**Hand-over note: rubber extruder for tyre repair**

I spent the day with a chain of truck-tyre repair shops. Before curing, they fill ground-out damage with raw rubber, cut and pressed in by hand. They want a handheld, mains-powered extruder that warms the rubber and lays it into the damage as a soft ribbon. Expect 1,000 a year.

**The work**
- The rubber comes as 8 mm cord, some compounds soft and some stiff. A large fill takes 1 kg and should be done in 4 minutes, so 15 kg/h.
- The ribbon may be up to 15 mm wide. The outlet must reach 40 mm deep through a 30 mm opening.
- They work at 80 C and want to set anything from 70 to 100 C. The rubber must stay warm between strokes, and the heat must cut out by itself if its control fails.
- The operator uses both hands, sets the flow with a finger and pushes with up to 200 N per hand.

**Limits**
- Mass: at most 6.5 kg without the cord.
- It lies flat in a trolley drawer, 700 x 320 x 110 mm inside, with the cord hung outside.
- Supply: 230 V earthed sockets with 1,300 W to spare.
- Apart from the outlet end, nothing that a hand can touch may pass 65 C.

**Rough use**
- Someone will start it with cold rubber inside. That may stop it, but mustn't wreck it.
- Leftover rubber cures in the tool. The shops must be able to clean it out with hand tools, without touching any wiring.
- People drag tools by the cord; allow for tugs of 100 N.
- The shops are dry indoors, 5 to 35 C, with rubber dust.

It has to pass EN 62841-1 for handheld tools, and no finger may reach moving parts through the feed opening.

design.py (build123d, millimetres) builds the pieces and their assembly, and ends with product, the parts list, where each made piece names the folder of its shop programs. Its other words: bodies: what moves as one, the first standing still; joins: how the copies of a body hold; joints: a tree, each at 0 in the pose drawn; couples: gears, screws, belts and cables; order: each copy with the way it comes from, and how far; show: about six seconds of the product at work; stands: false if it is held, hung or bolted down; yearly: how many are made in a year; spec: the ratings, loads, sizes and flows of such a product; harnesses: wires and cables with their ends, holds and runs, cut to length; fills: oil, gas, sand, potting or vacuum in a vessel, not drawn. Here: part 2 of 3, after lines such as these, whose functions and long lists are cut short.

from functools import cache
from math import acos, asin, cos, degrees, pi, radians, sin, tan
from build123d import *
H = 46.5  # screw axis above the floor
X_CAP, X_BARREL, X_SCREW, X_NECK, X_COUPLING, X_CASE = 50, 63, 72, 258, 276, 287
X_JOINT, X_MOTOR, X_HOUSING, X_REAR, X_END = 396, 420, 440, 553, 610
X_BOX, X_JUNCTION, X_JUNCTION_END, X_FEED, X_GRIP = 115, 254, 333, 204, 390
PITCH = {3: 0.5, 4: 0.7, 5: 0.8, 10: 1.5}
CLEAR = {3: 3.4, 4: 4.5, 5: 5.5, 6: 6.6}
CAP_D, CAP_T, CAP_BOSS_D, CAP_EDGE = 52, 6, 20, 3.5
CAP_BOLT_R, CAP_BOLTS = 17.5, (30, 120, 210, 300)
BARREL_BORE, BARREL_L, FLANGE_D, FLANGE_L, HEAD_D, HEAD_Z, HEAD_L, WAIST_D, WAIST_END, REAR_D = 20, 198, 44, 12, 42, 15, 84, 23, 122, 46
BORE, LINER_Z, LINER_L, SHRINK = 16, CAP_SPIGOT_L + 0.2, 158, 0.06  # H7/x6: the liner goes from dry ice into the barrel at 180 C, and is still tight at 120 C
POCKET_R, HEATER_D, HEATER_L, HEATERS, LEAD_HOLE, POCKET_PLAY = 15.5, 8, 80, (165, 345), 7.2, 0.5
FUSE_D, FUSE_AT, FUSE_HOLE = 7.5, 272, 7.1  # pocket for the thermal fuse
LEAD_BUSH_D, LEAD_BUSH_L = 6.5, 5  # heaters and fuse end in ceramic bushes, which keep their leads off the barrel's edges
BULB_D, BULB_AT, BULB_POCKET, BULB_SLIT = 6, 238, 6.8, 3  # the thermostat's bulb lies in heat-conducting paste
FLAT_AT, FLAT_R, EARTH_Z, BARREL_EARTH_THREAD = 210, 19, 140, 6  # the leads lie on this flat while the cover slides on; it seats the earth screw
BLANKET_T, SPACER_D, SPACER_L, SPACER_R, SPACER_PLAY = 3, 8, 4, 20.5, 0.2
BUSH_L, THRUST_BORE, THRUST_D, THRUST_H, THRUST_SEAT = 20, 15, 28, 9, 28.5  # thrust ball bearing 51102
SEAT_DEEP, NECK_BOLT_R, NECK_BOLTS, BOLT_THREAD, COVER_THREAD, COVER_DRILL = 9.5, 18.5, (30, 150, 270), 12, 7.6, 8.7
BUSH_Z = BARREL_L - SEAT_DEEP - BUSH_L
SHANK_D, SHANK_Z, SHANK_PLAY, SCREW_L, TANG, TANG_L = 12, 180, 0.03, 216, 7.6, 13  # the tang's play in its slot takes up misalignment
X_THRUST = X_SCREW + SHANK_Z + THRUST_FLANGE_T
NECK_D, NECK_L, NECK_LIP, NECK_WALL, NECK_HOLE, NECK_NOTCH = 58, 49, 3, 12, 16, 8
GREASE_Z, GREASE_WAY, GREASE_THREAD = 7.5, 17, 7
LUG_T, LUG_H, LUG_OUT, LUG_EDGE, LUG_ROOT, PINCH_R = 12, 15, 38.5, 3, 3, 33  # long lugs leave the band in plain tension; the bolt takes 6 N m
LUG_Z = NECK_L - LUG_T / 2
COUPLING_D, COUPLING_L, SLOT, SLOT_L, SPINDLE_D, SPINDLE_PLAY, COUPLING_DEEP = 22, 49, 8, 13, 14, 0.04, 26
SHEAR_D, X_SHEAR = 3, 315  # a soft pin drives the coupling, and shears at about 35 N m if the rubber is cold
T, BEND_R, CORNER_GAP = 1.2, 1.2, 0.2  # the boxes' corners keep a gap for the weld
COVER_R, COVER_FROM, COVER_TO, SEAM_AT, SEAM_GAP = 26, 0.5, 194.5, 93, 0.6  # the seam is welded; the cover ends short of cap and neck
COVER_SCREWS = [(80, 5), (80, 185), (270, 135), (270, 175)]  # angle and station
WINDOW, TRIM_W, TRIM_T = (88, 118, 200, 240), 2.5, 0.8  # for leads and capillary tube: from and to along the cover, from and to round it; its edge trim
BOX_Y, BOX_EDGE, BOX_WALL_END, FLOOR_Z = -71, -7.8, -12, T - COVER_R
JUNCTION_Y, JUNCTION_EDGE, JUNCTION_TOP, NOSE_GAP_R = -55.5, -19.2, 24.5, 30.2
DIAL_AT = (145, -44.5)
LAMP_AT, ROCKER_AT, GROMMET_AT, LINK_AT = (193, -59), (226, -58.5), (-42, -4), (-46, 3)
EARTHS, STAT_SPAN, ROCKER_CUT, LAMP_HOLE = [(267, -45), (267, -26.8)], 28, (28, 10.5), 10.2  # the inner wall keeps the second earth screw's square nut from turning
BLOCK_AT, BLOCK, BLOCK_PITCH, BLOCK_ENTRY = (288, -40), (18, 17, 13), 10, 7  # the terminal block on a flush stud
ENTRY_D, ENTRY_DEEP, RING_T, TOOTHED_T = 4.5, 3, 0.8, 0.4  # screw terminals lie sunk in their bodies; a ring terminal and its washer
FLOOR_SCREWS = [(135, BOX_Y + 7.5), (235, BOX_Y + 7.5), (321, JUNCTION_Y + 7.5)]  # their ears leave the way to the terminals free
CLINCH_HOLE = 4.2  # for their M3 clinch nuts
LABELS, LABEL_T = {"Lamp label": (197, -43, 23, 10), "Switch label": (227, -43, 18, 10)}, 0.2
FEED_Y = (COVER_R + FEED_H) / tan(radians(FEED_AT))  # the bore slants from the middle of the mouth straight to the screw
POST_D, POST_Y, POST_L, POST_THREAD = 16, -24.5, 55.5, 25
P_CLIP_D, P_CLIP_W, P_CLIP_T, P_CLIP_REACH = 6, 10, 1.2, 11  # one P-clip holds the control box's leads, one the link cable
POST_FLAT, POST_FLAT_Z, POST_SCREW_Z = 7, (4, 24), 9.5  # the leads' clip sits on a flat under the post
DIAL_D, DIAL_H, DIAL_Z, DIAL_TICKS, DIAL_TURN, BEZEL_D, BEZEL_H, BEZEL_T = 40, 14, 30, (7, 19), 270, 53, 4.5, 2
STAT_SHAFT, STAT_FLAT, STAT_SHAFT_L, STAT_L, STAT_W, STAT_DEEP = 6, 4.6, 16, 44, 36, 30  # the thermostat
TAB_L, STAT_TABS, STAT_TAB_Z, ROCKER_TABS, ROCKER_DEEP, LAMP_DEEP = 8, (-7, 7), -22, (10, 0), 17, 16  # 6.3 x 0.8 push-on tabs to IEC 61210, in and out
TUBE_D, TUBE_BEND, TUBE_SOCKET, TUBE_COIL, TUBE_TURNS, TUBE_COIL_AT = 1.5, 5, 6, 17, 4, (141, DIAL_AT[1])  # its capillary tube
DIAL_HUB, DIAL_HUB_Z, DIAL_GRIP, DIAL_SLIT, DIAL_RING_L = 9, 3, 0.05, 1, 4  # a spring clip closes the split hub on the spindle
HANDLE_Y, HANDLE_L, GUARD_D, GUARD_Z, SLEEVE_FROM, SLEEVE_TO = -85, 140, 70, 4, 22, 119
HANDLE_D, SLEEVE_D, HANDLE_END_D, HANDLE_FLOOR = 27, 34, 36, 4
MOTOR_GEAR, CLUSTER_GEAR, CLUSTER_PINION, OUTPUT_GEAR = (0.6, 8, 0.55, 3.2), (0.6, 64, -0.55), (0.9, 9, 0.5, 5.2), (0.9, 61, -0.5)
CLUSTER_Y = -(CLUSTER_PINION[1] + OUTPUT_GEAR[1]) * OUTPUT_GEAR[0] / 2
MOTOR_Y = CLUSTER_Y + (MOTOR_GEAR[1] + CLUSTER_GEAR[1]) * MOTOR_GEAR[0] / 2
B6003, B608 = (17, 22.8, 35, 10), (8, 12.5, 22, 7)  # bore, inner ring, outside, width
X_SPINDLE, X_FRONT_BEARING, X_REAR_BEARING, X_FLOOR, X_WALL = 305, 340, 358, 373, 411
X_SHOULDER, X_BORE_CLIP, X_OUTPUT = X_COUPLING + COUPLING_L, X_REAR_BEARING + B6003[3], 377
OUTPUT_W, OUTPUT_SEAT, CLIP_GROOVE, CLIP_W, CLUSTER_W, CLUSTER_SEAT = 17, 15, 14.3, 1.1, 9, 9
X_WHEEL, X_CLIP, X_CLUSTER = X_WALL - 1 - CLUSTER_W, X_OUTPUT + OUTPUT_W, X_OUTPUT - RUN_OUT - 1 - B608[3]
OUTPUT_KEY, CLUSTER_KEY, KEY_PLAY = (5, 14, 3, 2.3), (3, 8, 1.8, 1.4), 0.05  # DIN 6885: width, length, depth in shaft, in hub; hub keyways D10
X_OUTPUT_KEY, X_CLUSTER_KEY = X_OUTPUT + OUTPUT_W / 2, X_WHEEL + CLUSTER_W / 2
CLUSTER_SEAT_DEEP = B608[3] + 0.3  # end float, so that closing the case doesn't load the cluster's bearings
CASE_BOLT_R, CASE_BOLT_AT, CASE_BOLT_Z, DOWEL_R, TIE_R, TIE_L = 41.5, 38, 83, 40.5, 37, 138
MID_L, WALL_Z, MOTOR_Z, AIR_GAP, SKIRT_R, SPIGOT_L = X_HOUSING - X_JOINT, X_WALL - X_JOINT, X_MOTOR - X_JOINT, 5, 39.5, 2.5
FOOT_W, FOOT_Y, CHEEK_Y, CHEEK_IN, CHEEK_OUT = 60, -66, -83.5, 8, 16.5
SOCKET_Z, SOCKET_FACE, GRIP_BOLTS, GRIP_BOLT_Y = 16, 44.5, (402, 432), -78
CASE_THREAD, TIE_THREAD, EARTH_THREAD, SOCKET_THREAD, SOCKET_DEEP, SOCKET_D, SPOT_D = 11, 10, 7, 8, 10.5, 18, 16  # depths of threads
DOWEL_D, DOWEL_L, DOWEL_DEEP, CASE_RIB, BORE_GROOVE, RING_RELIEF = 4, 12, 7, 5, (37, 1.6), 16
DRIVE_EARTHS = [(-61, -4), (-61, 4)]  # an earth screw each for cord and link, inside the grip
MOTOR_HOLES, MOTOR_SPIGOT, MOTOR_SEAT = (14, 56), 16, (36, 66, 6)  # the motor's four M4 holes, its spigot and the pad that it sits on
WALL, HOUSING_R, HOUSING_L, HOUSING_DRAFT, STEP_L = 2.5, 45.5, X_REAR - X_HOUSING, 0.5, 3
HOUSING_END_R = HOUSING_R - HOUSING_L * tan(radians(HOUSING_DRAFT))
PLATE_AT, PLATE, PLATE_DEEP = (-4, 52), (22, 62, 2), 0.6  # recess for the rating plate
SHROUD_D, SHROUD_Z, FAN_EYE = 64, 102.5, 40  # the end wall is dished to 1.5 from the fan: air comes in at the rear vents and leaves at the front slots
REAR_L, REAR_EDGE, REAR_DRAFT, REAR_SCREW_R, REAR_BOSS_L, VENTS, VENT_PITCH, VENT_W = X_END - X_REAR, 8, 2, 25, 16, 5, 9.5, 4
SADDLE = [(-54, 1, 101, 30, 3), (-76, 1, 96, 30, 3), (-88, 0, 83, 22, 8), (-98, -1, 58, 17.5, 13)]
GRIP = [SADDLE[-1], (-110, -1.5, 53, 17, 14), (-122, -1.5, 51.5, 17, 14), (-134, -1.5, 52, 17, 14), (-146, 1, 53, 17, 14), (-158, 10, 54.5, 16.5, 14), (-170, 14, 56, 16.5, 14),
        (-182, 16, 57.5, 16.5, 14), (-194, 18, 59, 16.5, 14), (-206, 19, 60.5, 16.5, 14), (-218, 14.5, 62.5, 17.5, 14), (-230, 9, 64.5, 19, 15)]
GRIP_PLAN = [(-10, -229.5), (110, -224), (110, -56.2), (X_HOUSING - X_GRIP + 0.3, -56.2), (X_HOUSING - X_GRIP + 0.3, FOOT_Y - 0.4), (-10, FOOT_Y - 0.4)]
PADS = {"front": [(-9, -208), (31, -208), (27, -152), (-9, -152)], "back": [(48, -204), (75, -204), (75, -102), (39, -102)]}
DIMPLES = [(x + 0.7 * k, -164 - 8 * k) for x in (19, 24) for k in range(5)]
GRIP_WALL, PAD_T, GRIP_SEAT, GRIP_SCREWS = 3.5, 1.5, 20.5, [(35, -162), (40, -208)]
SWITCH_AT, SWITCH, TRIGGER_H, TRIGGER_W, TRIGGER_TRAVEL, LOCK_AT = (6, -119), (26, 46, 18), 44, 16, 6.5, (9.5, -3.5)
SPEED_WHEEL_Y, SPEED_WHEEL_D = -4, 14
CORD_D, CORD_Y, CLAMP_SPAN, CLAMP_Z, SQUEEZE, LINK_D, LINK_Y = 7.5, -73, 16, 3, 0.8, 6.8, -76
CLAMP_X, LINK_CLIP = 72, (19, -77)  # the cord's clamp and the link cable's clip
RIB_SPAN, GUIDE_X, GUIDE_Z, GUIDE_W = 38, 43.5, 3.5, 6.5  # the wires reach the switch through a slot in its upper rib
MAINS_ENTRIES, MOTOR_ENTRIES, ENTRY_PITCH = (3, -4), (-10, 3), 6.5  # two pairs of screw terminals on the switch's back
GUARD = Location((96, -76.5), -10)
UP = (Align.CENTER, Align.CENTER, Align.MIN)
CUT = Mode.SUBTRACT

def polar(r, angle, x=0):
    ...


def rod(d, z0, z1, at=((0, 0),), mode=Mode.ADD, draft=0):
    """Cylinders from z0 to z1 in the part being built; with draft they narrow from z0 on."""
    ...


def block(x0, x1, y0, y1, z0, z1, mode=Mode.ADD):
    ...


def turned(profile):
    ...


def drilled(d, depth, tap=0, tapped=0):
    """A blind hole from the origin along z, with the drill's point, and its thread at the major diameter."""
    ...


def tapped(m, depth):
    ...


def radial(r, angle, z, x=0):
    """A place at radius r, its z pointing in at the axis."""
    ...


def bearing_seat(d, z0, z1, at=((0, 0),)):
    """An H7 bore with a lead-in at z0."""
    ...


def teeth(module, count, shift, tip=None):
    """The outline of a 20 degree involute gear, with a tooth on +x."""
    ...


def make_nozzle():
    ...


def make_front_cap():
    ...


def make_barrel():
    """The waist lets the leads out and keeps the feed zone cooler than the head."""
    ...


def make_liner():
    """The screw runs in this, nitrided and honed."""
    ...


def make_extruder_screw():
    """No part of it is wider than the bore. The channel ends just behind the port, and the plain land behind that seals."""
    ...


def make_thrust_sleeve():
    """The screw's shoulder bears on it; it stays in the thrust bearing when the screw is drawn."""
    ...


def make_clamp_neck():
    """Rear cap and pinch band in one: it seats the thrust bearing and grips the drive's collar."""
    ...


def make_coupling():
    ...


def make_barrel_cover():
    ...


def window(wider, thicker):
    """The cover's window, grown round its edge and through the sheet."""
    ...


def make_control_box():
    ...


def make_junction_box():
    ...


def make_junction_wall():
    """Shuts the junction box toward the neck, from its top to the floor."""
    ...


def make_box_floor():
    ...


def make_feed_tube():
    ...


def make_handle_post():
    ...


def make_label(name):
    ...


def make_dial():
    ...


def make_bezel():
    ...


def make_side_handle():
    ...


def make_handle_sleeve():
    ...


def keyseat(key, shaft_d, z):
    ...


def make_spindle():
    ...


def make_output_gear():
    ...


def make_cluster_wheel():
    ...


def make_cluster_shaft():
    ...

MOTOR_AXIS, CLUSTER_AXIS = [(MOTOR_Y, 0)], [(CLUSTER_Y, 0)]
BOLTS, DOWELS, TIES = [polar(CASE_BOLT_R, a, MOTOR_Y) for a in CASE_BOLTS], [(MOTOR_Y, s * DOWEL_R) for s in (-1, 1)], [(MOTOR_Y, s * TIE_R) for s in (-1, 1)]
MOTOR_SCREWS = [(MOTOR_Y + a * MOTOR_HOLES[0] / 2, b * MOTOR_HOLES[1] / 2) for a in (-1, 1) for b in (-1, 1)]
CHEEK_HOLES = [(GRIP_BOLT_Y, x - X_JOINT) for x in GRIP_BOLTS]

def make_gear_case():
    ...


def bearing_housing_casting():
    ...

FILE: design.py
def make_bearing_housing():
    with BuildPart() as housing:
        add(bearing_housing_casting())
        with Locations(*MOTOR_AXIS):
            add(turned([(0, 0), (200, 0), (200, MID_L), (2 * (HOUSING_R - WALL) - 0.3, MID_L), (2 * (HOUSING_R - WALL) - 0.3, MID_L + SPIGOT_L), (0, MID_L + SPIGOT_L)]), mode=Mode.INTERSECT)
        with BuildSketch(Plane.XY.offset(MOTOR_Z)), Locations(*MOTOR_AXIS):  # the motor's face
            RectangleRounded(*MOTOR_SEAT)
        extrude(amount=MID_L, mode=CUT)
        bearing_seat(B608[2], WALL_Z, WALL_Z + CLUSTER_SEAT_DEEP, CLUSTER_AXIS)
        rod(RING_RELIEF, WALL_Z, WALL_Z + CLUSTER_SEAT_DEEP + 0.3, CLUSTER_AXIS, CUT)
        rod(MOTOR_SPIGOT, WALL_Z, MOTOR_Z, MOTOR_AXIS, CUT)
        rod(CLEAR[4], WALL_Z, MOTOR_Z, MOTOR_SCREWS, CUT)
        with Locations(*BOLTS):
            add(tapped(5, CASE_THREAD), mode=CUT)
        with Locations(*DOWELS):
            add(drilled(DOWEL_D, DOWEL_DEEP), mode=CUT)
        with Locations(*[Location((x, y, MID_L - AIR_GAP), (180, 0, 0)) for x, y in TIES]):
            add(tapped(4, TIE_THREAD), mode=CUT)
        with Locations(*[Location((x, y, MID_L), (180, 0, 0)) for x, y in DRIVE_EARTHS]):
            add(tapped(3, EARTH_THREAD), mode=CUT)
        with Locations(radial(SOCKET_FACE, 90, SOCKET_Z, MOTOR_Y)):  # the drive's own M10 handle socket, which this tool leaves empty
            rod(SOCKET_D, 0, -5, mode=CUT)
            add(drilled(10 - PITCH[10], SOCKET_DEEP, 10, SOCKET_THREAD), mode=CUT)
        with Locations(Plane.XZ):
            rod(5, -CHEEK_OUT, CHEEK_OUT, CHEEK_HOLES, CUT)
            for side in (-1, 1):
                rod(SPOT_D, side * CHEEK_OUT, side * FOOT_W, CHEEK_HOLES, CUT)
    return housing.part


# ---------------------------------------------------------------- motor housing
def shell(r, inset, length, draft, edge=0):
    """The motor housing's shape, round with a flat toward the grip, or what lies inset under its skin."""
    with BuildPart() as flat:
        with BuildSketch():
            Rectangle(r + 0.5 - inset, 2 * (r - HOUSING_R - inset) + FOOT_W + 1, align=(Align.MAX, Align.CENTER))
        extrude(amount=length, taper=draft)
        rounded = flat.faces().sort_by(Axis.X)[0].edges().sort_by(Axis.Z)[1:3]
        fillet(rounded + flat.edges().group_by(Axis.Z)[-1].sort_by(Axis.X)[:3] if edge else rounded, 5 - inset)
    with BuildPart() as body:
        rod(2 * (r - inset), 0, length, draft=draft)
        if edge:
            fillet(body.edges().sort_by(Axis.Z)[-1], edge - inset)
        add(flat.part)
    return body.part


def housing_room():
    with BuildPart() as room:
        add(shell(HOUSING_R, WALL, HOUSING_L - WALL, HOUSING_DRAFT))
        rod(2 * (HOUSING_END_R - 2 * WALL), HOUSING_L - WALL, HOUSING_L + STEP_L - WALL, draft=2)
        rod(SHROUD_D + 2 * WALL, HOUSING_L + STEP_L, SHROUD_Z, mode=CUT, draft=2)
    return room.part


def plate_recess():
    with BuildPart() as recess:
        with BuildSketch(Plane.XZ.offset(-HOUSING_R)), Locations(PLATE_AT):
            RectangleRounded(*PLATE)
        extrude(amount=10)
        rod(2 * (HOUSING_R - PLATE_DEEP), 0, HOUSING_L, mode=CUT, draft=HOUSING_DRAFT)
    return recess.part


def lead_notch():
    """The leads' way to the grip."""
    with BuildPart() as notch:
        with BuildSketch(), Locations((-HOUSING_R, 0)):
            Rectangle(10, 16)
        extrude(amount=14, taper=3)
    return notch.part


REAR_SCREWS = [(-REAR_SCREW_R, 0), (REAR_SCREW_R, 0)]


def make_motor_housing():
    end, floor = HOUSING_L + STEP_L, SHROUD_Z + WALL
    with BuildPart() as housing:
        add(shell(HOUSING_R, 0, HOUSING_L, HOUSING_DRAFT))
        rod(2 * (HOUSING_END_R - WALL - 0.2), HOUSING_L, end, draft=2)  # the rear cover fits over this step
        add(housing_room(), mode=CUT)
        rod(SHROUD_D, end, floor, mode=CUT, draft=2)
        rod(FAN_EYE, SHROUD_Z, floor, mode=CUT)
        rod(8, floor, floor + REAR_BOSS_L, REAR_SCREWS, draft=1)
        rod(3, floor + REAR_BOSS_L, floor + 1, REAR_SCREWS, CUT, 0.5)
        rod(CLEAR[4], HOUSING_L, end, [(0, -TIE_R), (0, TIE_R)], CUT)
        add(lead_notch(), mode=CUT)
        add(plate_recess(), mode=CUT)
    return housing.part


def rear_body(inset):
    return shell(HOUSING_END_R, inset, REAR_L - inset, REAR_DRAFT, REAR_EDGE)


REAR_SEAT = SHROUD_Z + WALL + REAR_BOSS_L - HOUSING_L


def rear_openings():
    with BuildPart() as openings:
        with BuildSketch(Plane.XY.offset(REAR_L)), GridLocations(VENT_PITCH, 70, VENTS, 2):
            Rectangle(VENT_W, 50)
        extrude(amount=-11, taper=2)
        rod(9, REAR_L, REAR_SEAT + WALL, REAR_SCREWS, draft=1)  # screw wells
    return openings.part


def make_rear_cover():
    with BuildPart() as cover:
        add(rear_body(0))
        add(rear_body(WALL), mode=CUT)
        rod(13, REAR_L - 1, REAR_SEAT, REAR_SCREWS, draft=1)
        add(rear_openings(), mode=CUT)
        rod(4, REAR_SEAT, REAR_SEAT + WALL, REAR_SCREWS, CUT)
    return cover.part


# ---------------------------------------------------------------- pistol grip
def grip_plan(corners):
    with BuildPart() as plan:
        with BuildSketch(Plane.XY.offset(-2)):
            Polygon(*corners, align=None)
        extrude(amount=FOOT_W, taper=0.6)
    return plan.part


def eased(rows):
    """The rows with one more between each two, on a smooth curve."""
    before, after = ([2 * a - b for a, b in zip(*end)] for end in (rows[:2], rows[:-3:-1]))
    run = [before, *rows, after]
    middles = [[(9 * (b + c) - a - d) / 16 for a, b, c, d in zip(*run[k:k + 4])] for k in range(len(rows) - 1)]
    return [row for pair in zip(rows, middles) for row in pair] + rows[-1:]


@cache
def grip_body(inset):
    """The upper half of the grip, or what lies inset under its skin. Inside, the saddle's slopes are moved up to keep the wall."""
    with BuildPart() as body:
        for rows, ruled in ((SADDLE, True), (eased(GRIP), False)):
            for y, front, back, half, r in rows:
                low = -1 if inset else 0
                with BuildSketch(Plane.XZ.offset(-y - inset * 0.8 * (y >= GRIP[0][0]))) as section:
                    with Locations(((front + back) / 2, low)):
                        Trapezoid(back - front - 2 * inset, half - inset - low, 87, align=(Align.CENTER, Align.MIN))
                    fillet(section.vertices().group_by(Axis.Y)[-1], max(r - inset, 1))
            loft(ruled=ruled)
        add(grip_plan([(x, y + (inset if y < -100 else 20)) for x, y in GRIP_PLAN] if inset else GRIP_PLAN), mode=Mode.INTERSECT)
        if not inset:
            fillet(body.faces().sort_by(Axis.Y)[0].edges().filter_by(lambda edge: edge.center().Z > 1), 2)
    return body.part


@cache
def pad_zone(name):
    with BuildPart() as zone:
        with BuildSketch(Plane.XY.offset(-0.5)) as outline:
            Polygon(*PADS[name], align=None)
            fillet(outline.vertices(), 9)
        extrude(amount=FOOT_W / 2, taper=-1)
        add(grip_body(PAD_T), mode=CUT)
    return zone.part


def sided(part, side):
    return part if side > 0 else part.mirror(Plane.XY)


def make_pad(name, side):
    with BuildPart() as pad:
        add(grip_body(0))
        add(pad_zone(name), mode=Mode.INTERSECT)
        for x, y in DIMPLES if name == "front" else ():
            with Locations((x, y, max(point.Z for point, _ in grip_body(0).find_intersection_points(Axis((x, y, 0), (0, 0, 1)))) + 1.4)):
                Sphere(1.7, mode=CUT)
    return sided(pad.part, side)


SWITCH_X, SWITCH_Y = SWITCH_AT
GUIDE_Y = SWITCH_Y + RIB_SPAN / 2
LOCK = [(SWITCH_X + LOCK_AT[0], SWITCH_Y + LOCK_AT[1])]
GRIP_SEATS = [(x - X_GRIP, GRIP_BOLT_Y) for x in GRIP_BOLTS]
CLAMP_SCREWS = [(CLAMP_X, CORD_Y + s * CLAMP_SPAN / 2) for s in (-1, 1)]
LINK_SCREW = (LINK_CLIP[0], LINK_CLIP[1] - P_CLIP_REACH)


def grip_wells(side):
    """Screw wells and the lock button's hole, sunk from outside."""
    with BuildPart() as wells:
        rod(9.2, GRIP_SEAT, FOOT_W, GRIP_SEATS, draft=-1)
        if side > 0:
            rod(11.8, SWITCH[2] / 2 + 3, FOOT_W, LOCK, draft=-1)
        else:
            rod(7.4, 4, FOOT_W, GRIP_SCREWS, draft=-1)
            rod(4, 4, 0, GRIP_SCREWS, draft=1)
            rod(3.4, 11, FOOT_W, CLAMP_SCREWS, draft=-1)
            rod(3.4, 14.5, FOOT_W, [LINK_SCREW], draft=-1)
    return wells.part


def grip_notches():
    """For trigger, link cable and bend guard, along the parting."""
    with BuildPart() as notches:
        with BuildSketch(Plane.XY.offset(TRIGGER_W / 2 + 0.5)), Locations((SWITCH_X, SWITCH_Y)):
            Rectangle(22, TRIGGER_H + 1)
        extrude(amount=-TRIGGER_W, taper=-1)
        with BuildSketch(Plane.YZ.offset(-5)), Locations((LINK_Y, 0)):
            SlotOverall(LINK_D + 1, LINK_D + 0.2)
        extrude(amount=13)
        with Locations(GUARD * Plane.YZ.location):
            rod(CORD_D + 3.5, -14, 10)
    return notches.part


@cache
def grip_half(side):
    """Either half, drawn on the +z side."""
    with BuildPart() as fittings:
        rod(12, CHEEK_OUT, FOOT_W / 2, GRIP_SEATS, draft=-1)
        rod(7.5 if side > 0 else 11, 0, FOOT_W / 2, GRIP_SCREWS, draft=-1)
        with BuildSketch(Plane.XY.offset(0.5)):  # ribs round the switch
            with Locations((SWITCH_X + 25, SWITCH_Y)), GridLocations(0, RIB_SPAN, 1, 2):
                Rectangle(58, 1.6)
            with Locations((SWITCH_X + 18, SWITCH_Y)), GridLocations(0, SWITCH[1] + 2, 1, 2):
                Rectangle(12, 1.6)
        extrude(amount=FOOT_W / 2, taper=-0.6)
        with BuildSketch(), Locations(GUARD), Locations((-11.7, 0)):  # the bend guard's flange hooks behind this rib
            Rectangle(2.2, 22)
        extrude(amount=FOOT_W / 2, taper=-0.6)
        if side < 0:
            rod(6.6, -CLAMP_Z, FOOT_W / 2, CLAMP_SCREWS, draft=-1)
            rod(7, -P_CLIP_D / 2, FOOT_W / 2, [LINK_SCREW], draft=-1)
            with BuildSketch(Plane.XY.offset(SQUEEZE * CORD_D - CLAMP_Z)), Locations((CLAMP_X, CORD_Y)):  # the cord's bed
                Rectangle(2, CLAMP_SPAN - 4)
            extrude(amount=FOOT_W / 2, taper=-0.6)
            with BuildSketch(Plane.XZ.offset(-GUIDE_Y)), Locations((GUIDE_X, GUIDE_Z + GUIDE_W / 2)):  # the wires' slot
                slot = Trapezoid(GUIDE_W + 0.2, GUIDE_Z + GUIDE_W / 2, 89, align=(Align.CENTER, Align.MAX))
                fillet(slot.vertices().group_by(Axis.Y)[-1], 3)
            extrude(amount=2, both=True, mode=CUT)
        with BuildSketch(Plane.XY.offset(SWITCH[2] / 2 + 0.1)), Locations((SWITCH_X + SWITCH[0] / 2, SWITCH_Y)):
            Rectangle(SWITCH[0] + 0.2, SWITCH[1] - 2)
        extrude(amount=-SWITCH[2], taper=-1, mode=CUT)
    with BuildPart() as half:
        add(grip_body(0))
        add(grip_body(GRIP_WALL) - fittings.part, mode=CUT)
        for name in PADS:
            add(pad_zone(name), mode=CUT)
        if side > 0:
            rod(16, SWITCH[2] / 2 + 6, 18.5, LOCK, draft=8)
            rod(2.9, 0, 13, GRIP_SCREWS, CUT, 0.5)
        else:
            rod(6.6, 0, -CLAMP_Z, CLAMP_SCREWS, draft=1)
            rod(2.4, -CLAMP_Z, 9, CLAMP_SCREWS, CUT, 0.5)
            rod(7, 0, -P_CLIP_D / 2, [LINK_SCREW], draft=1)
            rod(2.9, -P_CLIP_D / 2, 12.5, [LINK_SCREW], CUT, 0.5)
        add([grip_notches(), grip_wells(side)], mode=CUT)
        rod(CLEAR[5], CHEEK_OUT, GRIP_SEAT, GRIP_SEATS, CUT)
    return half.part


def make_grip(side):
    return sided(grip_half(side), side)


def make_cord_clamp():
    with BuildPart() as clamp:
        with BuildSketch():
            SlotCenterToCenter(CLAMP_SPAN, 8, rotation=90)
        extrude(amount=T)
        rod(CLEAR[3], 0, T, [(0, -CLAMP_SPAN / 2), (0, CLAMP_SPAN / 2)], CUT)
    return clamp.part


# ---------------------------------------------------------------- bought parts
def make_ring(bore, outside, width):
    return turned([(bore, 0), (outside, 0), (outside, width), (bore, width)])


def make_bolt(m, length, head_d, head_h, drive):
    """A screw with its head above z = 0; drive is socket, button, cross or hexagon."""
    with BuildPart() as bolt:
        if drive == "hexagon":
            with BuildSketch():
                RegularPolygon(head_d / 2, 6, major_radius=False)
            extrude(amount=head_h)
        else:
            rod(head_d, 0, head_h)
            fillet(bolt.edges().sort_by(Axis.Z)[-1], head_h * (0.1 if drive == "socket" else 0.7))
            with BuildSketch(Plane.XY.offset(head_h)):
                if drive == "cross":
                    with PolarLocations(0, 2, angular_range=180):
                        Rectangle(m, m / 4)
                else:
                    RegularPolygon(0.38 * m, 6, major_radius=False)
            extrude(amount=-head_h / 2, mode=CUT)
        rod(m, 0, -length)
    return bolt.part


def make_nut(m, flats, height, insert=0, sides=6):
    """A lock nut carries its nylon insert on top."""
    with BuildPart() as nut:
        with BuildSketch():
            RegularPolygon(flats / 2, sides, major_radius=False, rotation=45 * (sides == 4))
            Circle(m / 2, mode=CUT)
        extrude(amount=height)
        if insert:
            with Locations((0, 0, height)):
                add(make_ring(m, 0.9 * flats, insert))
    return nut.part


def make_clinch_nut():
    return turned([(3, -0.9), (CLINCH_HOLE, -0.9), (CLINCH_HOLE, 0), (6.3, 0), (6.3, 1.5), (3, 1.5)])


def make_circlip(inner, outer, thick, gap):
    with BuildPart() as clip:
        add(make_ring(inner, outer, thick))
        block(-gap / 2, gap / 2, -outer, 0, 0, thick, CUT)
    return clip.part


def make_key(key):
    return keyseat(key, 2 * key[2], 0)


def make_motor():
    """Stator, field coils, bridges and brush holders, behind the mounting face."""
    with BuildPart() as motor:
        rod(76, 24, 64)
        rod(64, 9, 79)
        block(-11.5, 11.5, -32.5, 32.5, 0, 103)
        block(-40, 40, -32.5, 32.5, 0, 103, Mode.INTERSECT)
        block(-36.5, 36.5, -5.5, 5.5, 84, 103)
        rod(42, 5, 98, mode=CUT)
        rod(MOTOR_SPIGOT, 0, -3)
        rod(23, 103, 109)
        rod(8.2, -3, 109, mode=CUT)
        rod(4, 0, 10, [(x - MOTOR_Y, y) for x, y in MOTOR_SCREWS], CUT)
    return motor.part


def make_motor_rotor():
    with BuildPart() as rotor:
        with BuildSketch(Plane.XY.offset(-22)):
            add(teeth(*MOTOR_GEAR))
        extrude(amount=14)
        for d, z0, z1 in [(8, -8, 123), (35, 14, 74), (41, 24, 64), (26, 81, 97), (64, 111, 112.5), (16, 111, 121)]:
            rod(d, z0, z1)
        with Locations((0, 0, 116)), PolarLocations(18, 9):
            Box(27, 1.5, 10)
    return rotor.part


def make_trigger_switch():
    with BuildPart() as switch:
        block(0, SWITCH[0], -SWITCH[1] / 2, SWITCH[1] / 2, -SWITCH[2] / 2, SWITCH[2] / 2)
        block(0, TRIGGER_TRAVEL + 2, -15.2, 15.2, -5.2, 5.2, CUT)
        rod(11.3, 3, SWITCH[2] / 2, [LOCK_AT], CUT)
        for y, z in [(y + s * ENTRY_PITCH / 2, z) for y, z in (MAINS_ENTRIES, MOTOR_ENTRIES) for s in (-1, 1)]:  # wire entries and their screws' wells
            with Locations(Plane.YZ):
                rod(ENTRY_D, SWITCH[0], SWITCH[0] - ENTRY_DEEP, [(y, z)], CUT)
            rod(ENTRY_D, z + 3, SWITCH[2] / 2, [(SWITCH[0] - 2 * ENTRY_DEEP, y)], CUT)
    return switch.part


def make_trigger():
    top, back = TRIGGER_H / 2, -TRIGGER_TRAVEL
    with BuildPart() as trigger:
        with BuildSketch():
            with BuildLine():
                Polyline((-20, -top), (back, -top), (back, top), (-20, top))
                Spline((-20, top), (-24, top - 5), (-20, 8), (-19, 2), (-19, -4), (-19, -12), (-20, -top))  # finger hollow
            make_face()
        extrude(amount=TRIGGER_W / 2, both=True)
        fillet(trigger.edges().group_by(Axis.Z)[0] + trigger.edges().group_by(Axis.Z)[-1], 3)
        block(back, 2, -15, 15, -5, 5)
        with BuildSketch(Plane.YZ.offset(-23)), Locations((SPEED_WHEEL_Y, 0)):  # the speed wheel, drawn as one with the trigger
            Circle(SPEED_WHEEL_D / 2)
            with PolarLocations(SPEED_WHEEL_D / 2 + 0.4, 12):
                Circle(1, mode=CUT)
        extrude(amount=8)
    return trigger.part


def make_lock_button():
    with BuildPart() as button:
        rod(11, 7, 21.5)
        fillet(button.edges().sort_by(Axis.Z)[-1], 1.5)
    return button.part


def make_rocker_switch():
    with BuildPart() as switch:
        block(-15.5, 15.5, -7, 7, 0, 2)
        chamfer(switch.edges().group_by(Axis.Z)[-1], 0.7)
        block(-13.9, 13.9, -5.15, 5.15, -ROCKER_DEEP, 0)
        block(-14.5, 14.5, -2.5, 2.5, -T - 3, -T)  # snaps
        block(-12.5, 12.5, -4.6, 4.6, -7, 2, CUT)
        with Locations(*[(x, 0, -ROCKER_DEEP - TAB_L / 2) for x in ROCKER_TABS]):
            Box(0.8, 6.3, TAB_L)
    return switch.part


def make_rocker():
    with BuildPart() as rocker:
        with BuildSketch(Plane.XZ):
            Circle(12.3)
            Polygon((-13, 7.5), (-13, -2.5), (13, -2.5), (13, 2), (0, 3), align=None, mode=Mode.INTERSECT)
        extrude(amount=4.5, both=True)
    return rocker.part


def make_lamp():
    with BuildPart() as lamp:
        rod(12, 0, 4)
        fillet(lamp.edges().sort_by(Axis.Z)[-1], 3)
        add(turned([(0, 0), (10, 0), (10, -T), (11, -T), (9, -6), (9, -LAMP_DEEP), (0, -LAMP_DEEP)]))
    return lamp.part


def make_thermostat():
    with BuildPart() as body:
        block(-STAT_L / 2, STAT_L / 2, -STAT_W / 2, STAT_W / 2, -STAT_DEEP, 0)
        fillet(body.edges().filter_by(Axis.Z), 3)
        with Locations(*[((STAT_L + TAB_L) / 2, y, STAT_TAB_Z) for y in STAT_TABS]):
            Box(TAB_L, 6.3, 0.8)
        rod(4, 0, -7, [(-STAT_SPAN / 2, 0), (STAT_SPAN / 2, 0)], CUT)
        rod(STAT_SHAFT + 0.1, 0, -5, mode=CUT)
    return body.part


def make_thermostat_spindle():
    with BuildPart() as spindle:
        rod(STAT_SHAFT, -5, STAT_SHAFT_L + 0.2)
        block(-4, 4, STAT_FLAT - STAT_SHAFT / 2, 4, 4, 20, CUT)
    return spindle.part


def make_thermostat_bulb():
    with BuildPart() as bulb:
        rod(BULB_D, 0, HEATER_L)
        rod(TUBE_D + 0.05, HEATER_L - TUBE_SOCKET, HEATER_L, mode=CUT)
    return bulb.part


def make_thermostat_tube():
    """From the bulb through the cover's window to the thermostat, under which its spare length is coiled."""
    (x, y), (bulb_y, bulb_z) = TUBE_COIL_AT, polar(POCKET_R, BULB_AT)
    rise = COVER_R - T - STAT_DEEP - TUBE_D - bulb_z
    with BuildPart() as tube:
        with BuildLine() as path:
            FilletPolyline((X_BARREL + POCKET_PLAY + HEATER_L - TUBE_SOCKET, bulb_y, bulb_z), (x + TUBE_COIL, bulb_y, bulb_z), (x + TUBE_COIL, y, bulb_z), radius=TUBE_BEND)
            Helix(rise / TUBE_TURNS, rise, TUBE_COIL, (x, y, bulb_z), lefthand=True)
        with BuildSketch(Plane(path.line @ 0, z_dir=path.line % 0)):
            Circle(TUBE_D / 2)
        sweep()
        rod(2 * TUBE_D, bulb_z + rise - 0.9, COVER_R - T - STAT_DEEP, [(x + TUBE_COIL, y)])  # ferrule
    return tube.part


def make_edge_trim():
    with BuildPart() as trim:
        add(window(TRIM_W, TRIM_T))
        add([window(2 * TRIM_W, 0), window(-TRIM_T, T)], mode=CUT)
        add(window(0, 0) - window(-TRIM_T, T))
    return trim.part


def make_p_clip():
    """Closed round a cable along x; its legs point to -y."""
    with BuildPart() as clip:
        block(-P_CLIP_W / 2, P_CLIP_W / 2, -P_CLIP_REACH - P_CLIP_W / 2, 0, P_CLIP_D / 2, P_CLIP_D / 2 + P_CLIP_T)
        fillet(clip.edges().filter_by(Axis.Z).group_by(Axis.Y)[0], 4)
        rod(CLEAR[4], 0, P_CLIP_D, [(0, -P_CLIP_REACH)], CUT)
        with Locations(Plane.YZ):
            Cylinder(P_CLIP_D / 2 + P_CLIP_T, P_CLIP_W)
            Cylinder(P_CLIP_D / 2, P_CLIP_W, mode=CUT)
    return clip.part


def make_pin(d, length):
    with BuildPart() as pin:
        rod(d, 0, length)
    return pin.part


def make_cartridge(d):
    with BuildPart() as cartridge:
        rod(d, 0, HEATER_L)
        rod(LEAD_BUSH_D, HEATER_L, HEATER_L + LEAD_BUSH_L)
    return cartridge.part


def make_terminal_block():
    length, width, height = BLOCK
    with BuildPart() as body:
        block(-length / 2, length / 2, -width / 2, width / 2, -height, 0)
        rod(CLEAR[3], 0, -height, mode=CUT)
        for side, y in [(side, s * BLOCK_PITCH / 2) for side in (-1, 1) for s in (-1, 1)]:  # wire entries and their screws' wells
            with Locations(Plane.YZ):
                rod(ENTRY_D, side * length / 2, side * (length / 2 - ENTRY_DEEP), [(y, -BLOCK_ENTRY)], CUT)
            rod(ENTRY_D, -height, 3 - height, [(side * length / 4, y)], CUT)
    return body.part


def make_grommet():
    return turned([(10, -2 - T), (18, -2 - T), (18, -T), (14, -T), (14, 0), (18, 0), (18, 2), (10, 2)])


def make_cable_bush():
    with BuildPart() as bush:
        add(turned([(LINK_D, -9.6), (10.2, -9.6), (13, -T), (11.8, -T), (11.8, 0), (LINK_D, 0)]))
        block(-5.3, 5.3, -8, 8, -10, 0, Mode.INTERSECT)
        add(make_ring(LINK_D, 15, 6.4))
        block(-6.6, 6.6, -8, 8, -10, 7, Mode.INTERSECT)
    return bush.part


def make_bend_guard():
    return turned([(CORD_D, -15.5), (14.5, -15.5), (14.5, -13), (CORD_D + 3.5, -13), (CORD_D + 3.5, 4), (14, 4), (12.5, 34), (13.5, 35), (13.5, 40), (CORD_D, 40)])


def make_plug():
    with BuildPart() as plug:
        rod(36.8, 0, 17.5)
        with GridLocations(0, 40.4, 1, 2):
            Box(9, 10, 17.5, align=UP, mode=CUT)  # channels for the earth clips
        rod(39.5, 17.5, 24)
        for z, width, thick in ((24, 36, 30), (54, 34, 22)):
            with BuildSketch(Plane.XY.offset(z)):
                RectangleRounded(width, thick, 7)
        loft()
        rod(20, 54, 72, draft=13)
    return plug.part


def make_plug_contacts():
    with BuildPart() as pins:
        rod(4.8, 0, -19, [(-9.5, 0), (9.5, 0)])
        fillet(pins.edges().group_by(Axis.Z)[0], 1.7)
        with GridLocations(0, 31.2, 1, 2):
            Box(5, 0.8, 17, align=UP)
    return pins.part


# ---------------------------------------------------------------- assembly
def along(x, y=0, z=0, back=False):
    """The place of a piece whose z runs along the tool; its x points to +y."""
    return Plane((x, y, H + z), x_dir=(0, 1, 0), z_dir=(-1 if back else 1, 0, 0)).location


def at(x, y, z, down=False):
    return Location((x, y, H + z), (180 * down, 0, 0))


def across(y):
    """The place of a piece on the side handle's axis."""
    return Location((X_FEED, y, H), (90, 0, 0))


def on_tube(x, r, angle):
    return along(x) * radial(r, angle, 0).location * Rot(180, 0, 0)


# Machine screws without a lock nut or toothed washer, and the tie rods, go in with thread locker, which is not listed
SCREWS = {"Cap bolt": ("ISO4017 M5x16", 5, 16, 8, 3.5, "hexagon"), "Neck screw": ("ISO4762 M5x20", 5, 20, 8.5, 5, "socket"), "Cover screw": ("ISO7380 M4x12", 4, 12, 7.6, 2.2, "button"),
          "Grease plug": ("ISO7380 M4x6", 4, 6, 7.6, 2.2, "button"), "Pinch bolt": ("ISO4762 M6x40", 6, 40, 10, 6, "socket"), "Thermostat screw": ("ISO7380 M4x8", 4, 8, 7.6, 2.2, "button"),
          "Earth screw": ("ISO7045 M3x6", 3, 6, 5.6, 2.4, "cross"), "Floor screw": ("ISO7045 M3x6", 3, 6, 5.6, 2.4, "cross"),
          "Handle stud": ("ISO4017 M10x30", 10, 30, 16, 6.4, "hexagon"), "Case screw": ("ISO4762 M5x35", 5, 35, 8.5, 5, "socket"), "Motor screw": ("ISO4762 M4x16", 4, 16, 7, 4, "socket"),
          "Rear screw": ("TAPPING 3.5x16", 3.5, 16, 6.6, 2.9, "cross"), "Saddle screw": ("ISO4762 M5x12", 5, 12, 8.5, 5, "socket"),
          "Grip screw": ("TAPPING 3.5x16", 3.5, 16, 6.6, 2.9, "cross"), "Cord screw": ("TAPPING 2.9x9.5", 2.9, 9.5, 5.5, 2.4, "cross"),
          "Link screw": ("TAPPING 3.5x16", 3.5, 16, 6.6, 2.9, "cross"), "Clip screw": ("ISO7380 M4x6", 4, 6, 7.6, 2.2, "button")}
PLUG = Location((711, -45, 19.9), (0, 0, -51)) * Plane.YZ.location * Rot(0, 0, 35)
SWITCH_PLACE, STAT_PLACE = at(X_GRIP + SWITCH_X, SWITCH_Y, 0), at(*DIAL_AT, COVER_R - T)
MOTOR_PLACE, GRIP_PLACE = along(X_MOTOR, MOTOR_Y), at(X_GRIP, 0, 0)
GUARD_PLACE = GRIP_PLACE * GUARD * Plane.YZ.location
LEAD_CLIP = (X_FEED, POST_Y - POST_SCREW_Z - P_CLIP_REACH, -POST_FLAT - P_CLIP_T - P_CLIP_D / 2)
# where the earth rings lie, on junction box, drive and barrel: z points off the metal, x the way the wire leaves
EARTH_SEATS = [*[at(*place, JUNCTION_TOP - T, True) * Rot(0, 0, turn) for place, turn in zip(EARTHS, (25, 0))], *[along(X_HOUSING, *place) * Rot(0, 0, turn) for place, turn in zip(DRIVE_EARTHS, (-90, 90))],
               on_tube(X_BARREL + EARTH_Z, FLAT_R, FLAT_AT) * Rot(0, 0, 180)]

if __name__ == "__main__":
    screw = {name: make_bolt(*size[1:]) for name, size in SCREWS.items()}
    heater, dowel, clinch_nut, spacer = make_cartridge(HEATER_D), make_pin(DOWEL_D, DOWEL_L), make_clinch_nut(), make_ring(4.3, SPACER_D, SPACER_L)
    inner, outer = ({b: make_ring(b[0], b[1], b[3]) for b in (B6003, B608)}, {b: make_ring(b[1] + 0.2, b[2], b[3]) for b in (B6003, B608)})
    assembly = Compound(children=[
        along(X_BARREL) * make_barrel(),  # Barrel-1
        along(X_BARREL + LINER_Z) * make_liner(),  # Liner-1
        along(0) * make_nozzle(),  # Nozzle-1
        along(X_CAP) * make_front_cap(),  # Front cap-1
        *[along(X_BARREL - CAP_T, *polar(CAP_BOLT_R, a), back=True) * screw["Cap bolt"] for a in CAP_BOLTS],  # Cap bolt
        *[along(X_BARREL + POCKET_PLAY, *polar(POCKET_R, a)) * heater for a in HEATERS],  # Heater
        along(X_BARREL + POCKET_PLAY, *polar(POCKET_R, BULB_AT)) * make_thermostat_bulb(),  # Thermostat bulb-1

        along(X_BARREL + POCKET_PLAY, *polar(POCKET_R, FUSE_AT)) * make_cartridge(FUSE_D),  # Thermal fuse-1
        along(X_BARREL + HEAD_Z) * make_ring(HEAD_D, HEAD_D + 2 * BLANKET_T, HEAD_L - HEAD_Z),  # Blanket-1
        along(X_BARREL + BUSH_Z) * make_ring(BORE, BARREL_BORE, BUSH_L),  # Screw bush-1
        along(X_SCREW) * make_extruder_screw(),  # Extruder screw-1
        along(X_SCREW, back=True) * make_pin(5, -6),  # Tip plug-1
        along(X_SCREW + SHANK_Z) * make_thrust_sleeve(),  # Thrust sleeve-1
        along(X_THRUST) * make_ring(THRUST_BORE, THRUST_D - 0.2, 3.2),  # Thrust washer-1
        along(X_THRUST + 3.2) * make_ring(THRUST_BORE + 1, THRUST_D, THRUST_H - 3.2),  # Thrust bearing-1
        along(X_NECK) * make_clamp_neck(),  # Clamp neck-1
        at(X_NECK + LUG_Z, PINCH_R, LUG_H) * screw["Pinch bolt"],  # Pinch bolt-1
        at(X_NECK + LUG_Z, PINCH_R, -LUG_H, True) * make_nut(6, 10, 5.2, 1.8),  # Pinch nut-1
        *[along(X_NECK + NECK_WALL, *polar(NECK_BOLT_R, a)) * screw["Neck screw"] for a in NECK_BOLTS],  # Neck screw
        on_tube(X_NECK + GREASE_Z, NECK_D / 2, 90) * screw["Grease plug"],  # Grease plug-1
        along(X_BARREL) * make_barrel_cover(),  # Barrel cover-1
        along(X_BARREL) * make_edge_trim(),  # Edge trim-1
        *[on_tube(X_BARREL + z, SPACER_R, angle) * spacer for angle, z in COVER_SCREWS],  # Cover spacer
        *[on_tube(X_BARREL + z, COVER_R, angle) * screw["Cover screw"] for angle, z in COVER_SCREWS],  # Cover screw
        at(X_BOX, 0, 0) * make_control_box(),  # Control box-1
        at(X_JUNCTION, 0, 0) * make_junction_box(),  # Junction box-1
        along(X_JUNCTION) * make_junction_wall(),  # Junction wall-1
        *[at(x, y, FLOOR_Z + T) * clinch_nut for x, y in FLOOR_SCREWS],  # Floor nut
        at(X_BOX, 0, -COVER_R) * make_box_floor(),  # Box floor-1
        *[at(x, y, -COVER_R, True) * screw["Floor screw"] for x, y in FLOOR_SCREWS],  # Floor screw
        at(X_FEED, FEED_Y, COVER_R) * make_feed_tube(),  # Feed tube-1
        across(POST_Y) * make_handle_post(),  # Handle post-1
        across(HANDLE_Y) * make_side_handle(),  # Side handle-1
        across(HANDLE_Y) * make_handle_sleeve(),  # Handle sleeve-1
        across(HANDLE_Y - HANDLE_FLOOR) * screw["Handle stud"],  # Handle stud-1
        across(POST_Y - POST_L) * make_nut(10, 16, 5),  # Handle nut-1
        STAT_PLACE * make_thermostat(),  # Thermostat-1
        STAT_PLACE * make_thermostat_spindle(),  # Thermostat spindle-1
        at(0, 0, 0) * make_thermostat_tube(),  # Thermostat tube-1
        at(*DIAL_AT, COVER_R) * make_bezel(),  # Bezel-1
        *[at(DIAL_AT[0] + s * STAT_SPAN / 2, DIAL_AT[1], COVER_R + BEZEL_T) * screw["Thermostat screw"] for s in (-1, 1)],  # Thermostat screw
        at(*DIAL_AT, DIAL_Z) * make_dial(),  # Dial-1
        at(*DIAL_AT, DIAL_Z + DIAL_HUB_Z) * make_circlip(DIAL_HUB, DIAL_HUB + 1, DIAL_RING_L, 1),  # Dial ring-1
        at(*LAMP_AT, COVER_R) * make_lamp(),  # Lamp-1
        at(*ROCKER_AT, COVER_R) * make_rocker_switch(),  # Rocker switch-1
        at(*ROCKER_AT, COVER_R) * make_rocker(),  # Rocker-1
        at(*LABELS["Lamp label"][:2], COVER_R) * make_label("Lamp label"),  # Lamp label-1
        at(*LABELS["Switch label"][:2], COVER_R) * make_label("Switch label"),  # Switch label-1
        at(*LEAD_CLIP) * Rot(0, 0, 180) * make_p_clip(),  # P clip-1
        at(X_FEED, POST_Y - POST_SCREW_Z, -POST_FLAT - P_CLIP_T, True) * screw["Clip screw"],  # Clip screw-1
        along(X_JUNCTION, *GROMMET_AT) * make_grommet(),  # Grommet-1
        along(X_JUNCTION_END, *LINK_AT) * make_cable_bush(),  # Cable bush-1
        at(*BLOCK_AT, JUNCTION_TOP - T) * make_terminal_block(),  # Terminal block-1
        at(*BLOCK_AT, JUNCTION_TOP, True) * make_pin(3, 20),  # Terminal stud-1
        *[place * screw["Earth screw"] for place in (*(at(*place, JUNCTION_TOP) for place in EARTHS), *(seat * Pos(0, 0, RING_T + TOOTHED_T) for seat in EARTH_SEATS[2:]))],  # Earth screw
        *[seat * Pos(0, 0, RING_T) * make_ring(3.2, 6, TOOTHED_T) for seat in EARTH_SEATS],  # Toothed washer
        *[at(*place, JUNCTION_TOP - T - RING_T - TOOTHED_T, True) * make_nut(3, 5.5, 1.8, sides=4) for place in EARTHS],  # Earth nut
        at(*BLOCK_AT, JUNCTION_TOP - T - BLOCK[2], True) * make_nut(3, 5.5, 2.4, 1.6),  # Terminal nut-1
        along(X_CASE) * make_gear_case(),  # Gear case-1
        along(X_COUPLING) * make_coupling(),  # Coupling-1
        at(X_SHEAR, 0, -COUPLING_D / 2) * make_pin(SHEAR_D, COUPLING_D),  # Shear pin-1
        along(X_SPINDLE) * make_spindle(),  # Spindle-1
        *[along(x) * inner[B6003] for x in (X_FRONT_BEARING, X_REAR_BEARING)],  # Spindle bearing inner
        *[along(x) * outer[B6003] for x in (X_FRONT_BEARING, X_REAR_BEARING)],  # Spindle bearing
        along(X_BORE_CLIP) * make_circlip(30, BORE_GROOVE[0], 1.5, 6.8),  # Bore circlip-1
        along(X_OUTPUT_KEY, OUTPUT_SEAT / 2 - OUTPUT_KEY[2]) * make_key(OUTPUT_KEY),  # Output key-1
        along(X_OUTPUT) * make_output_gear(),  # Output gear-1
        along(X_CLIP) * make_circlip(CLIP_GROOVE, 18.7, 1, 3),  # Shaft circlip-1
        along(X_CLUSTER, CLUSTER_Y) * make_cluster_shaft(),  # Cluster shaft-1
        along(X_CLUSTER_KEY, CLUSTER_Y + CLUSTER_SEAT / 2 - CLUSTER_KEY[2]) * make_key(CLUSTER_KEY),  # Cluster key-1
        along(X_WHEEL, CLUSTER_Y) * make_cluster_wheel(),  # Cluster wheel-1
        *[along(x, CLUSTER_Y) * inner[B608] for x in (X_CLUSTER, X_WALL)],  # Cluster bearing inner
        *[along(x, CLUSTER_Y) * outer[B608] for x in (X_CLUSTER, X_WALL)],  # Cluster bearing
        along(X_JOINT) * make_bearing_housing(),  # Bearing housing-1
        *[along(X_JOINT - DOWEL_L / 2, y, z) * dowel for y, z in DOWELS],  # Dowel
        *[along(X_CASE + CASE_BOLT_Z, y, z, True) * screw["Case screw"] for y, z in BOLTS],  # Case screw
        MOTOR_PLACE * make_motor(),  # Motor-1
        MOTOR_PLACE * Rot(0, 0, 180 / MOTOR_GEAR[1]) * make_motor_rotor(),  # Motor rotor-1
        *[along(X_WALL, y, z, True) * screw["Motor screw"] for y, z in MOTOR_SCREWS],  # Motor screw
        along(X_HOUSING, MOTOR_Y) * make_motor_housing(),  # Motor housing-1
        *[along(X_HOUSING - AIR_GAP - TIE_THREAD + 1 + TIE_L, y, z) * make_pin(4, -TIE_L) for y, z in TIES],  # Tie rod
        *[along(X_REAR + STEP_L, y, z) * make_ring(4.3, 9, 0.8) for y, z in TIES],  # Tie washer
        *[along(X_REAR + STEP_L + 0.8, y, z) * make_nut(4, 7, 3.2, 1.8) for y, z in TIES],  # Tie nut
        along(X_REAR, MOTOR_Y) * make_rear_cover(),  # Rear cover-1
        *[along(X_REAR + REAR_SEAT + WALL, MOTOR_Y + y, z) * screw["Rear screw"] for y, z in REAR_SCREWS],  # Rear screw
        GRIP_PLACE * make_grip(1),  # Left grip-1
        GRIP_PLACE * make_grip(-1),  # Right grip-1
        GRIP_PLACE * make_pad("front", 1),  # Left front pad-1
        GRIP_PLACE * make_pad("back", 1),  # Left back pad-1
        GRIP_PLACE * make_pad("front", -1),  # Right front pad-1
        GRIP_PLACE * make_pad("back", -1),  # Right back pad-1
        *[at(x, GRIP_BOLT_Y, s * GRIP_SEAT, s < 0) * screw["Saddle screw"] for s in (-1, 1) for x in GRIP_BOLTS],  # Saddle screw
        *[at(X_GRIP + x, y, -4, True) * screw["Grip screw"] for x, y in GRIP_SCREWS],  # Grip screw
        SWITCH_PLACE * make_trigger_switch(),  # Trigger switch-1
        SWITCH_PLACE * make_trigger(),  # Trigger-1
        SWITCH_PLACE * Pos(*LOCK_AT) * make_lock_button(),  # Lock button-1
        at(X_GRIP + CLAMP_X, CORD_Y, CLAMP_Z) * make_cord_clamp(),  # Cord clamp-1
        *[at(X_GRIP + x, y, CLAMP_Z + T) * screw["Cord screw"] for x, y in CLAMP_SCREWS],  # Cord screw
        GRIP_PLACE * Pos(*LINK_CLIP) * make_p_clip(),  # P clip-2
        GRIP_PLACE * Pos(*LINK_SCREW, P_CLIP_D / 2 + P_CLIP_T) * screw["Link screw"],  # Link screw-1
        GUARD_PLACE * make_bend_guard(),  # Bend guard-1
        PLUG * make_plug(),  # Plug-1
        PLUG * make_plug_contacts(),  # Plug contacts-1
    ])

HAMMER, BLUE, GREY = "#2e3a36 paint", "#1d6088 plastic", "#9fb0c0 plastic"
# The 42CrMo4 and 31CrMoV9 bars are bought quenched and tempered
MADE = {"Barrel": ("aluminium 6061-T6", "aluminium"), "Liner": ("nitriding steel 31CrMoV9", "steel"), "Nozzle": ("free-cutting steel 11SMnPb30", "nickel"), "Front cap": ("aluminium 6061-T6", "aluminium"),
        "Extruder screw": ("nitriding steel 31CrMoV9", "steel"), "Thrust sleeve": ("alloy steel 42CrMo4", "steel"), "Clamp neck": ("aluminium 6061-T6", HAMMER), "Coupling": ("alloy steel 42CrMo4", "blackened steel"),
        "Barrel cover": ("steel DC01", HAMMER), "Control box": ("steel DC01", HAMMER), "Junction box": ("steel DC01", HAMMER), "Junction wall": ("steel DC01", HAMMER), "Box floor": ("steel DC01", HAMMER),
        "Feed tube": ("mild steel S235", HAMMER), "Handle post": ("mild steel S235", HAMMER), "Side handle": ("PA6-GF30", BLUE), "Handle sleeve": ("TPE", GREY),
        "Dial": ("PA6", "black plastic"), "Bezel": ("PA6", "black plastic"), "Lamp label": ("PET", "yellow plastic"), "Switch label": ("PET", "yellow plastic"),
        "Gear case": ("aluminium A356", "aluminium"), "Bearing housing": ("aluminium A356", "aluminium"), "Spindle": ("alloy steel 42CrMo4", "steel"),
        "Output gear": ("case-hardening steel 16MnCr5", "steel"), "Cluster shaft": ("case-hardening steel 16MnCr5", "steel"), "Cluster wheel": ("case-hardening steel 16MnCr5", "steel"),
        "Motor housing": ("PA6-GF30 V0", BLUE), "Rear cover": ("PA6-GF30 V0", BLUE), "Left grip": ("PA6-GF30 V0", BLUE), "Right grip": ("PA6-GF30 V0", BLUE),
        "Left front pad": ("TPE", GREY), "Left back pad": ("TPE", GREY), "Right front pad": ("TPE", GREY), "Right back pad": ("TPE", GREY), "Cord clamp": ("steel DC01", "zinc steel")}
MOTOR = "universal motor 230 V, 900 W, 76 x 40 stator, pinion shaft module 0.6, 8 teeth, with thermal cut-out and filter"
THERMOSTAT, TRIGGER = "capillary thermostat 30-120 C, 16 A, body 44 x 36 x 30, bulb 6 x 80, tube 500, tabs 6.3", "variable-speed power tool trigger switch, 2-pole, 6 A 250 V, lock button, speed wheel, screw terminals 2.5 mm2"
ROCKER, THRUST, MAINS = "rocker switch 31 x 14, cut-out 28 x 10.5, 1-pole, 15 A 250 V, tabs 6.3", "thrust bearing 51102 (15 x 28 x 9), greased", "straight earthed plug CEE 7/7, 16 A"
BOUGHT = {"Heater": ("cartridge heater 8 x 80, 230 V 200 W, ceramic lead bush, PTFE leads", "stainless steel 304", "stainless steel 304", 19), "Thermal fuse": ("thermal fuse 152 C, 10 A 250 V, insulated in a probe sleeve, PTFE leads", "aluminium", "aluminium", 6),
          "Thermostat": (THERMOSTAT, "phenolic plastic", "white plastic", 60), "Thermostat spindle": (THERMOSTAT, "zinc steel", "zinc steel", 4), "Thermostat bulb": (THERMOSTAT, "copper", "copper", 14),
          "Thermostat tube": (THERMOSTAT, "copper", "copper", 7), "Dial ring": ("knob spring clip, split ring 9 x 4 x 0.5", "spring steel", "blackened spring steel", 0.5),
          "Screw bush": ("sintered bronze bush 16 x 20 x 20, ISO 2795, oiled", "sintered bronze", "bronze", 15),
          "Blanket": ("self-adhesive aerogel insulation blanket, 3 mm, 200 C, 140 x 69", "aerogel glass felt", "white felt", 6),
          "Cover spacer": ("insulating spacer 4.3 x 8 x 4, glass epoxy G11, 180 C", "glass epoxy", "green plastic", 0.3),
          "Edge trim": ("silicone edge trim for 1.2 mm sheet, 95 long", "silicone", "black rubber", 1), "P clip": ("P-clip 6 mm, band 10 wide, silicone-lined steel, M4", "zinc steel", "zinc steel", 2.5),
          "Thrust bearing": (THRUST, "bearing steel 100Cr6", "ground steel", 15), "Thrust washer": (THRUST, "bearing steel 100Cr6", "ground steel", 9),
          "Lamp": ("snap-in indicator lamp 10 mm, neon, 230 V AC, red, with leads", "pc", "red plastic", 2), "Rocker switch": (ROCKER, "pa66", "black plastic", 6), "Rocker": (ROCKER, "pa66", "black plastic", 1),
          "Grommet": ("rubber grommet for a 14 mm hole, 14 x 10, 1.5 mm panel", "rubber", "black rubber", 1), "Cable bush": ("snap-in strain relief for a 12 x 10.8 hole and a 6.8 cord", "pa6", "black plastic", 1.4),
          "Terminal block": ("ceramic terminal block, 2 poles, 2.5 mm2, 450 V", "ceramic", "white ceramic", 10),
          "Toothed washer": ("toothed lock washer DIN 6798 A, M3", "spring steel", "zinc steel", 0.05), "Earth nut": ("square nut DIN 562 M3", "steel", "zinc steel", 0.35),
          "Bore circlip": ("bore circlip DIN 472 35 x 1.5, groove 37 x 1.6", "spring steel", "blackened spring steel", 3.3), "Shaft circlip": ("shaft circlip DIN 471 15 x 1, groove 14.3 x 1.1", "spring steel", "blackened spring steel", 0.8),
          "Output key": ("round-ended key 5 x 5 x 14, DIN 6885", "steel C45", "bright steel", 2.5), "Cluster key": ("round-ended key 3 x 3 x 8, DIN 6885", "steel C45", "bright steel", 0.5),
          "Motor": (MOTOR, "silicon steel", "grey steel", 940), "Motor rotor": (MOTOR, "case-hardened steel", "steel", 580),
          "Trigger switch": (TRIGGER, "pa6", "black plastic", 22), "Trigger": (TRIGGER, "pa6", "#f58a14 plastic", 8), "Lock button": (TRIGGER, "pa6", "#f58a14 plastic", 1),
          "Bend guard": ("rubber cord guard for 7.5 mm cord", "rubber", "black rubber", 6), "Plug": (MAINS, "pvc", "black plastic", 35), "Plug contacts": (MAINS, "brass, nickel plated", "nickel", 7)}
# The four ball bearings are sealed on both sides (2RS), and the gear case is closed with liquid gasket on its grease
STANDARD = {"Pinch nut": "ISO7040 M6", "Handle nut": "ISO4035 M10", "Terminal nut": "ISO10511 M3", "Floor nut": "CLINCH M3", "Terminal stud": "STUD M3x20",
            "Tip plug": "ISO4026 M5x6", "Shear pin": "ISO2338 3x22", "Tie rod": "ROD M4x138", "Tie washer": "ISO7089 M4", "Tie nut": "ISO10511 M4", "Dowel": "ISO2338 4x12", "Spindle bearing": "BEARING 6003", "Spindle bearing inner": "BEARING 6003",
            "Cluster bearing": "BEARING 608", "Cluster bearing inner": "BEARING 608", **{name: size[0] for name, size in SCREWS.items()}}


def copies(name, count):
    return [f"{name}-{k + 1}" for k in range(count)]


def thread(male, d, pitch, start, end):
    return {"male": male, "d": d, "pitch": pitch, "from": list(start), "to": list(end)}
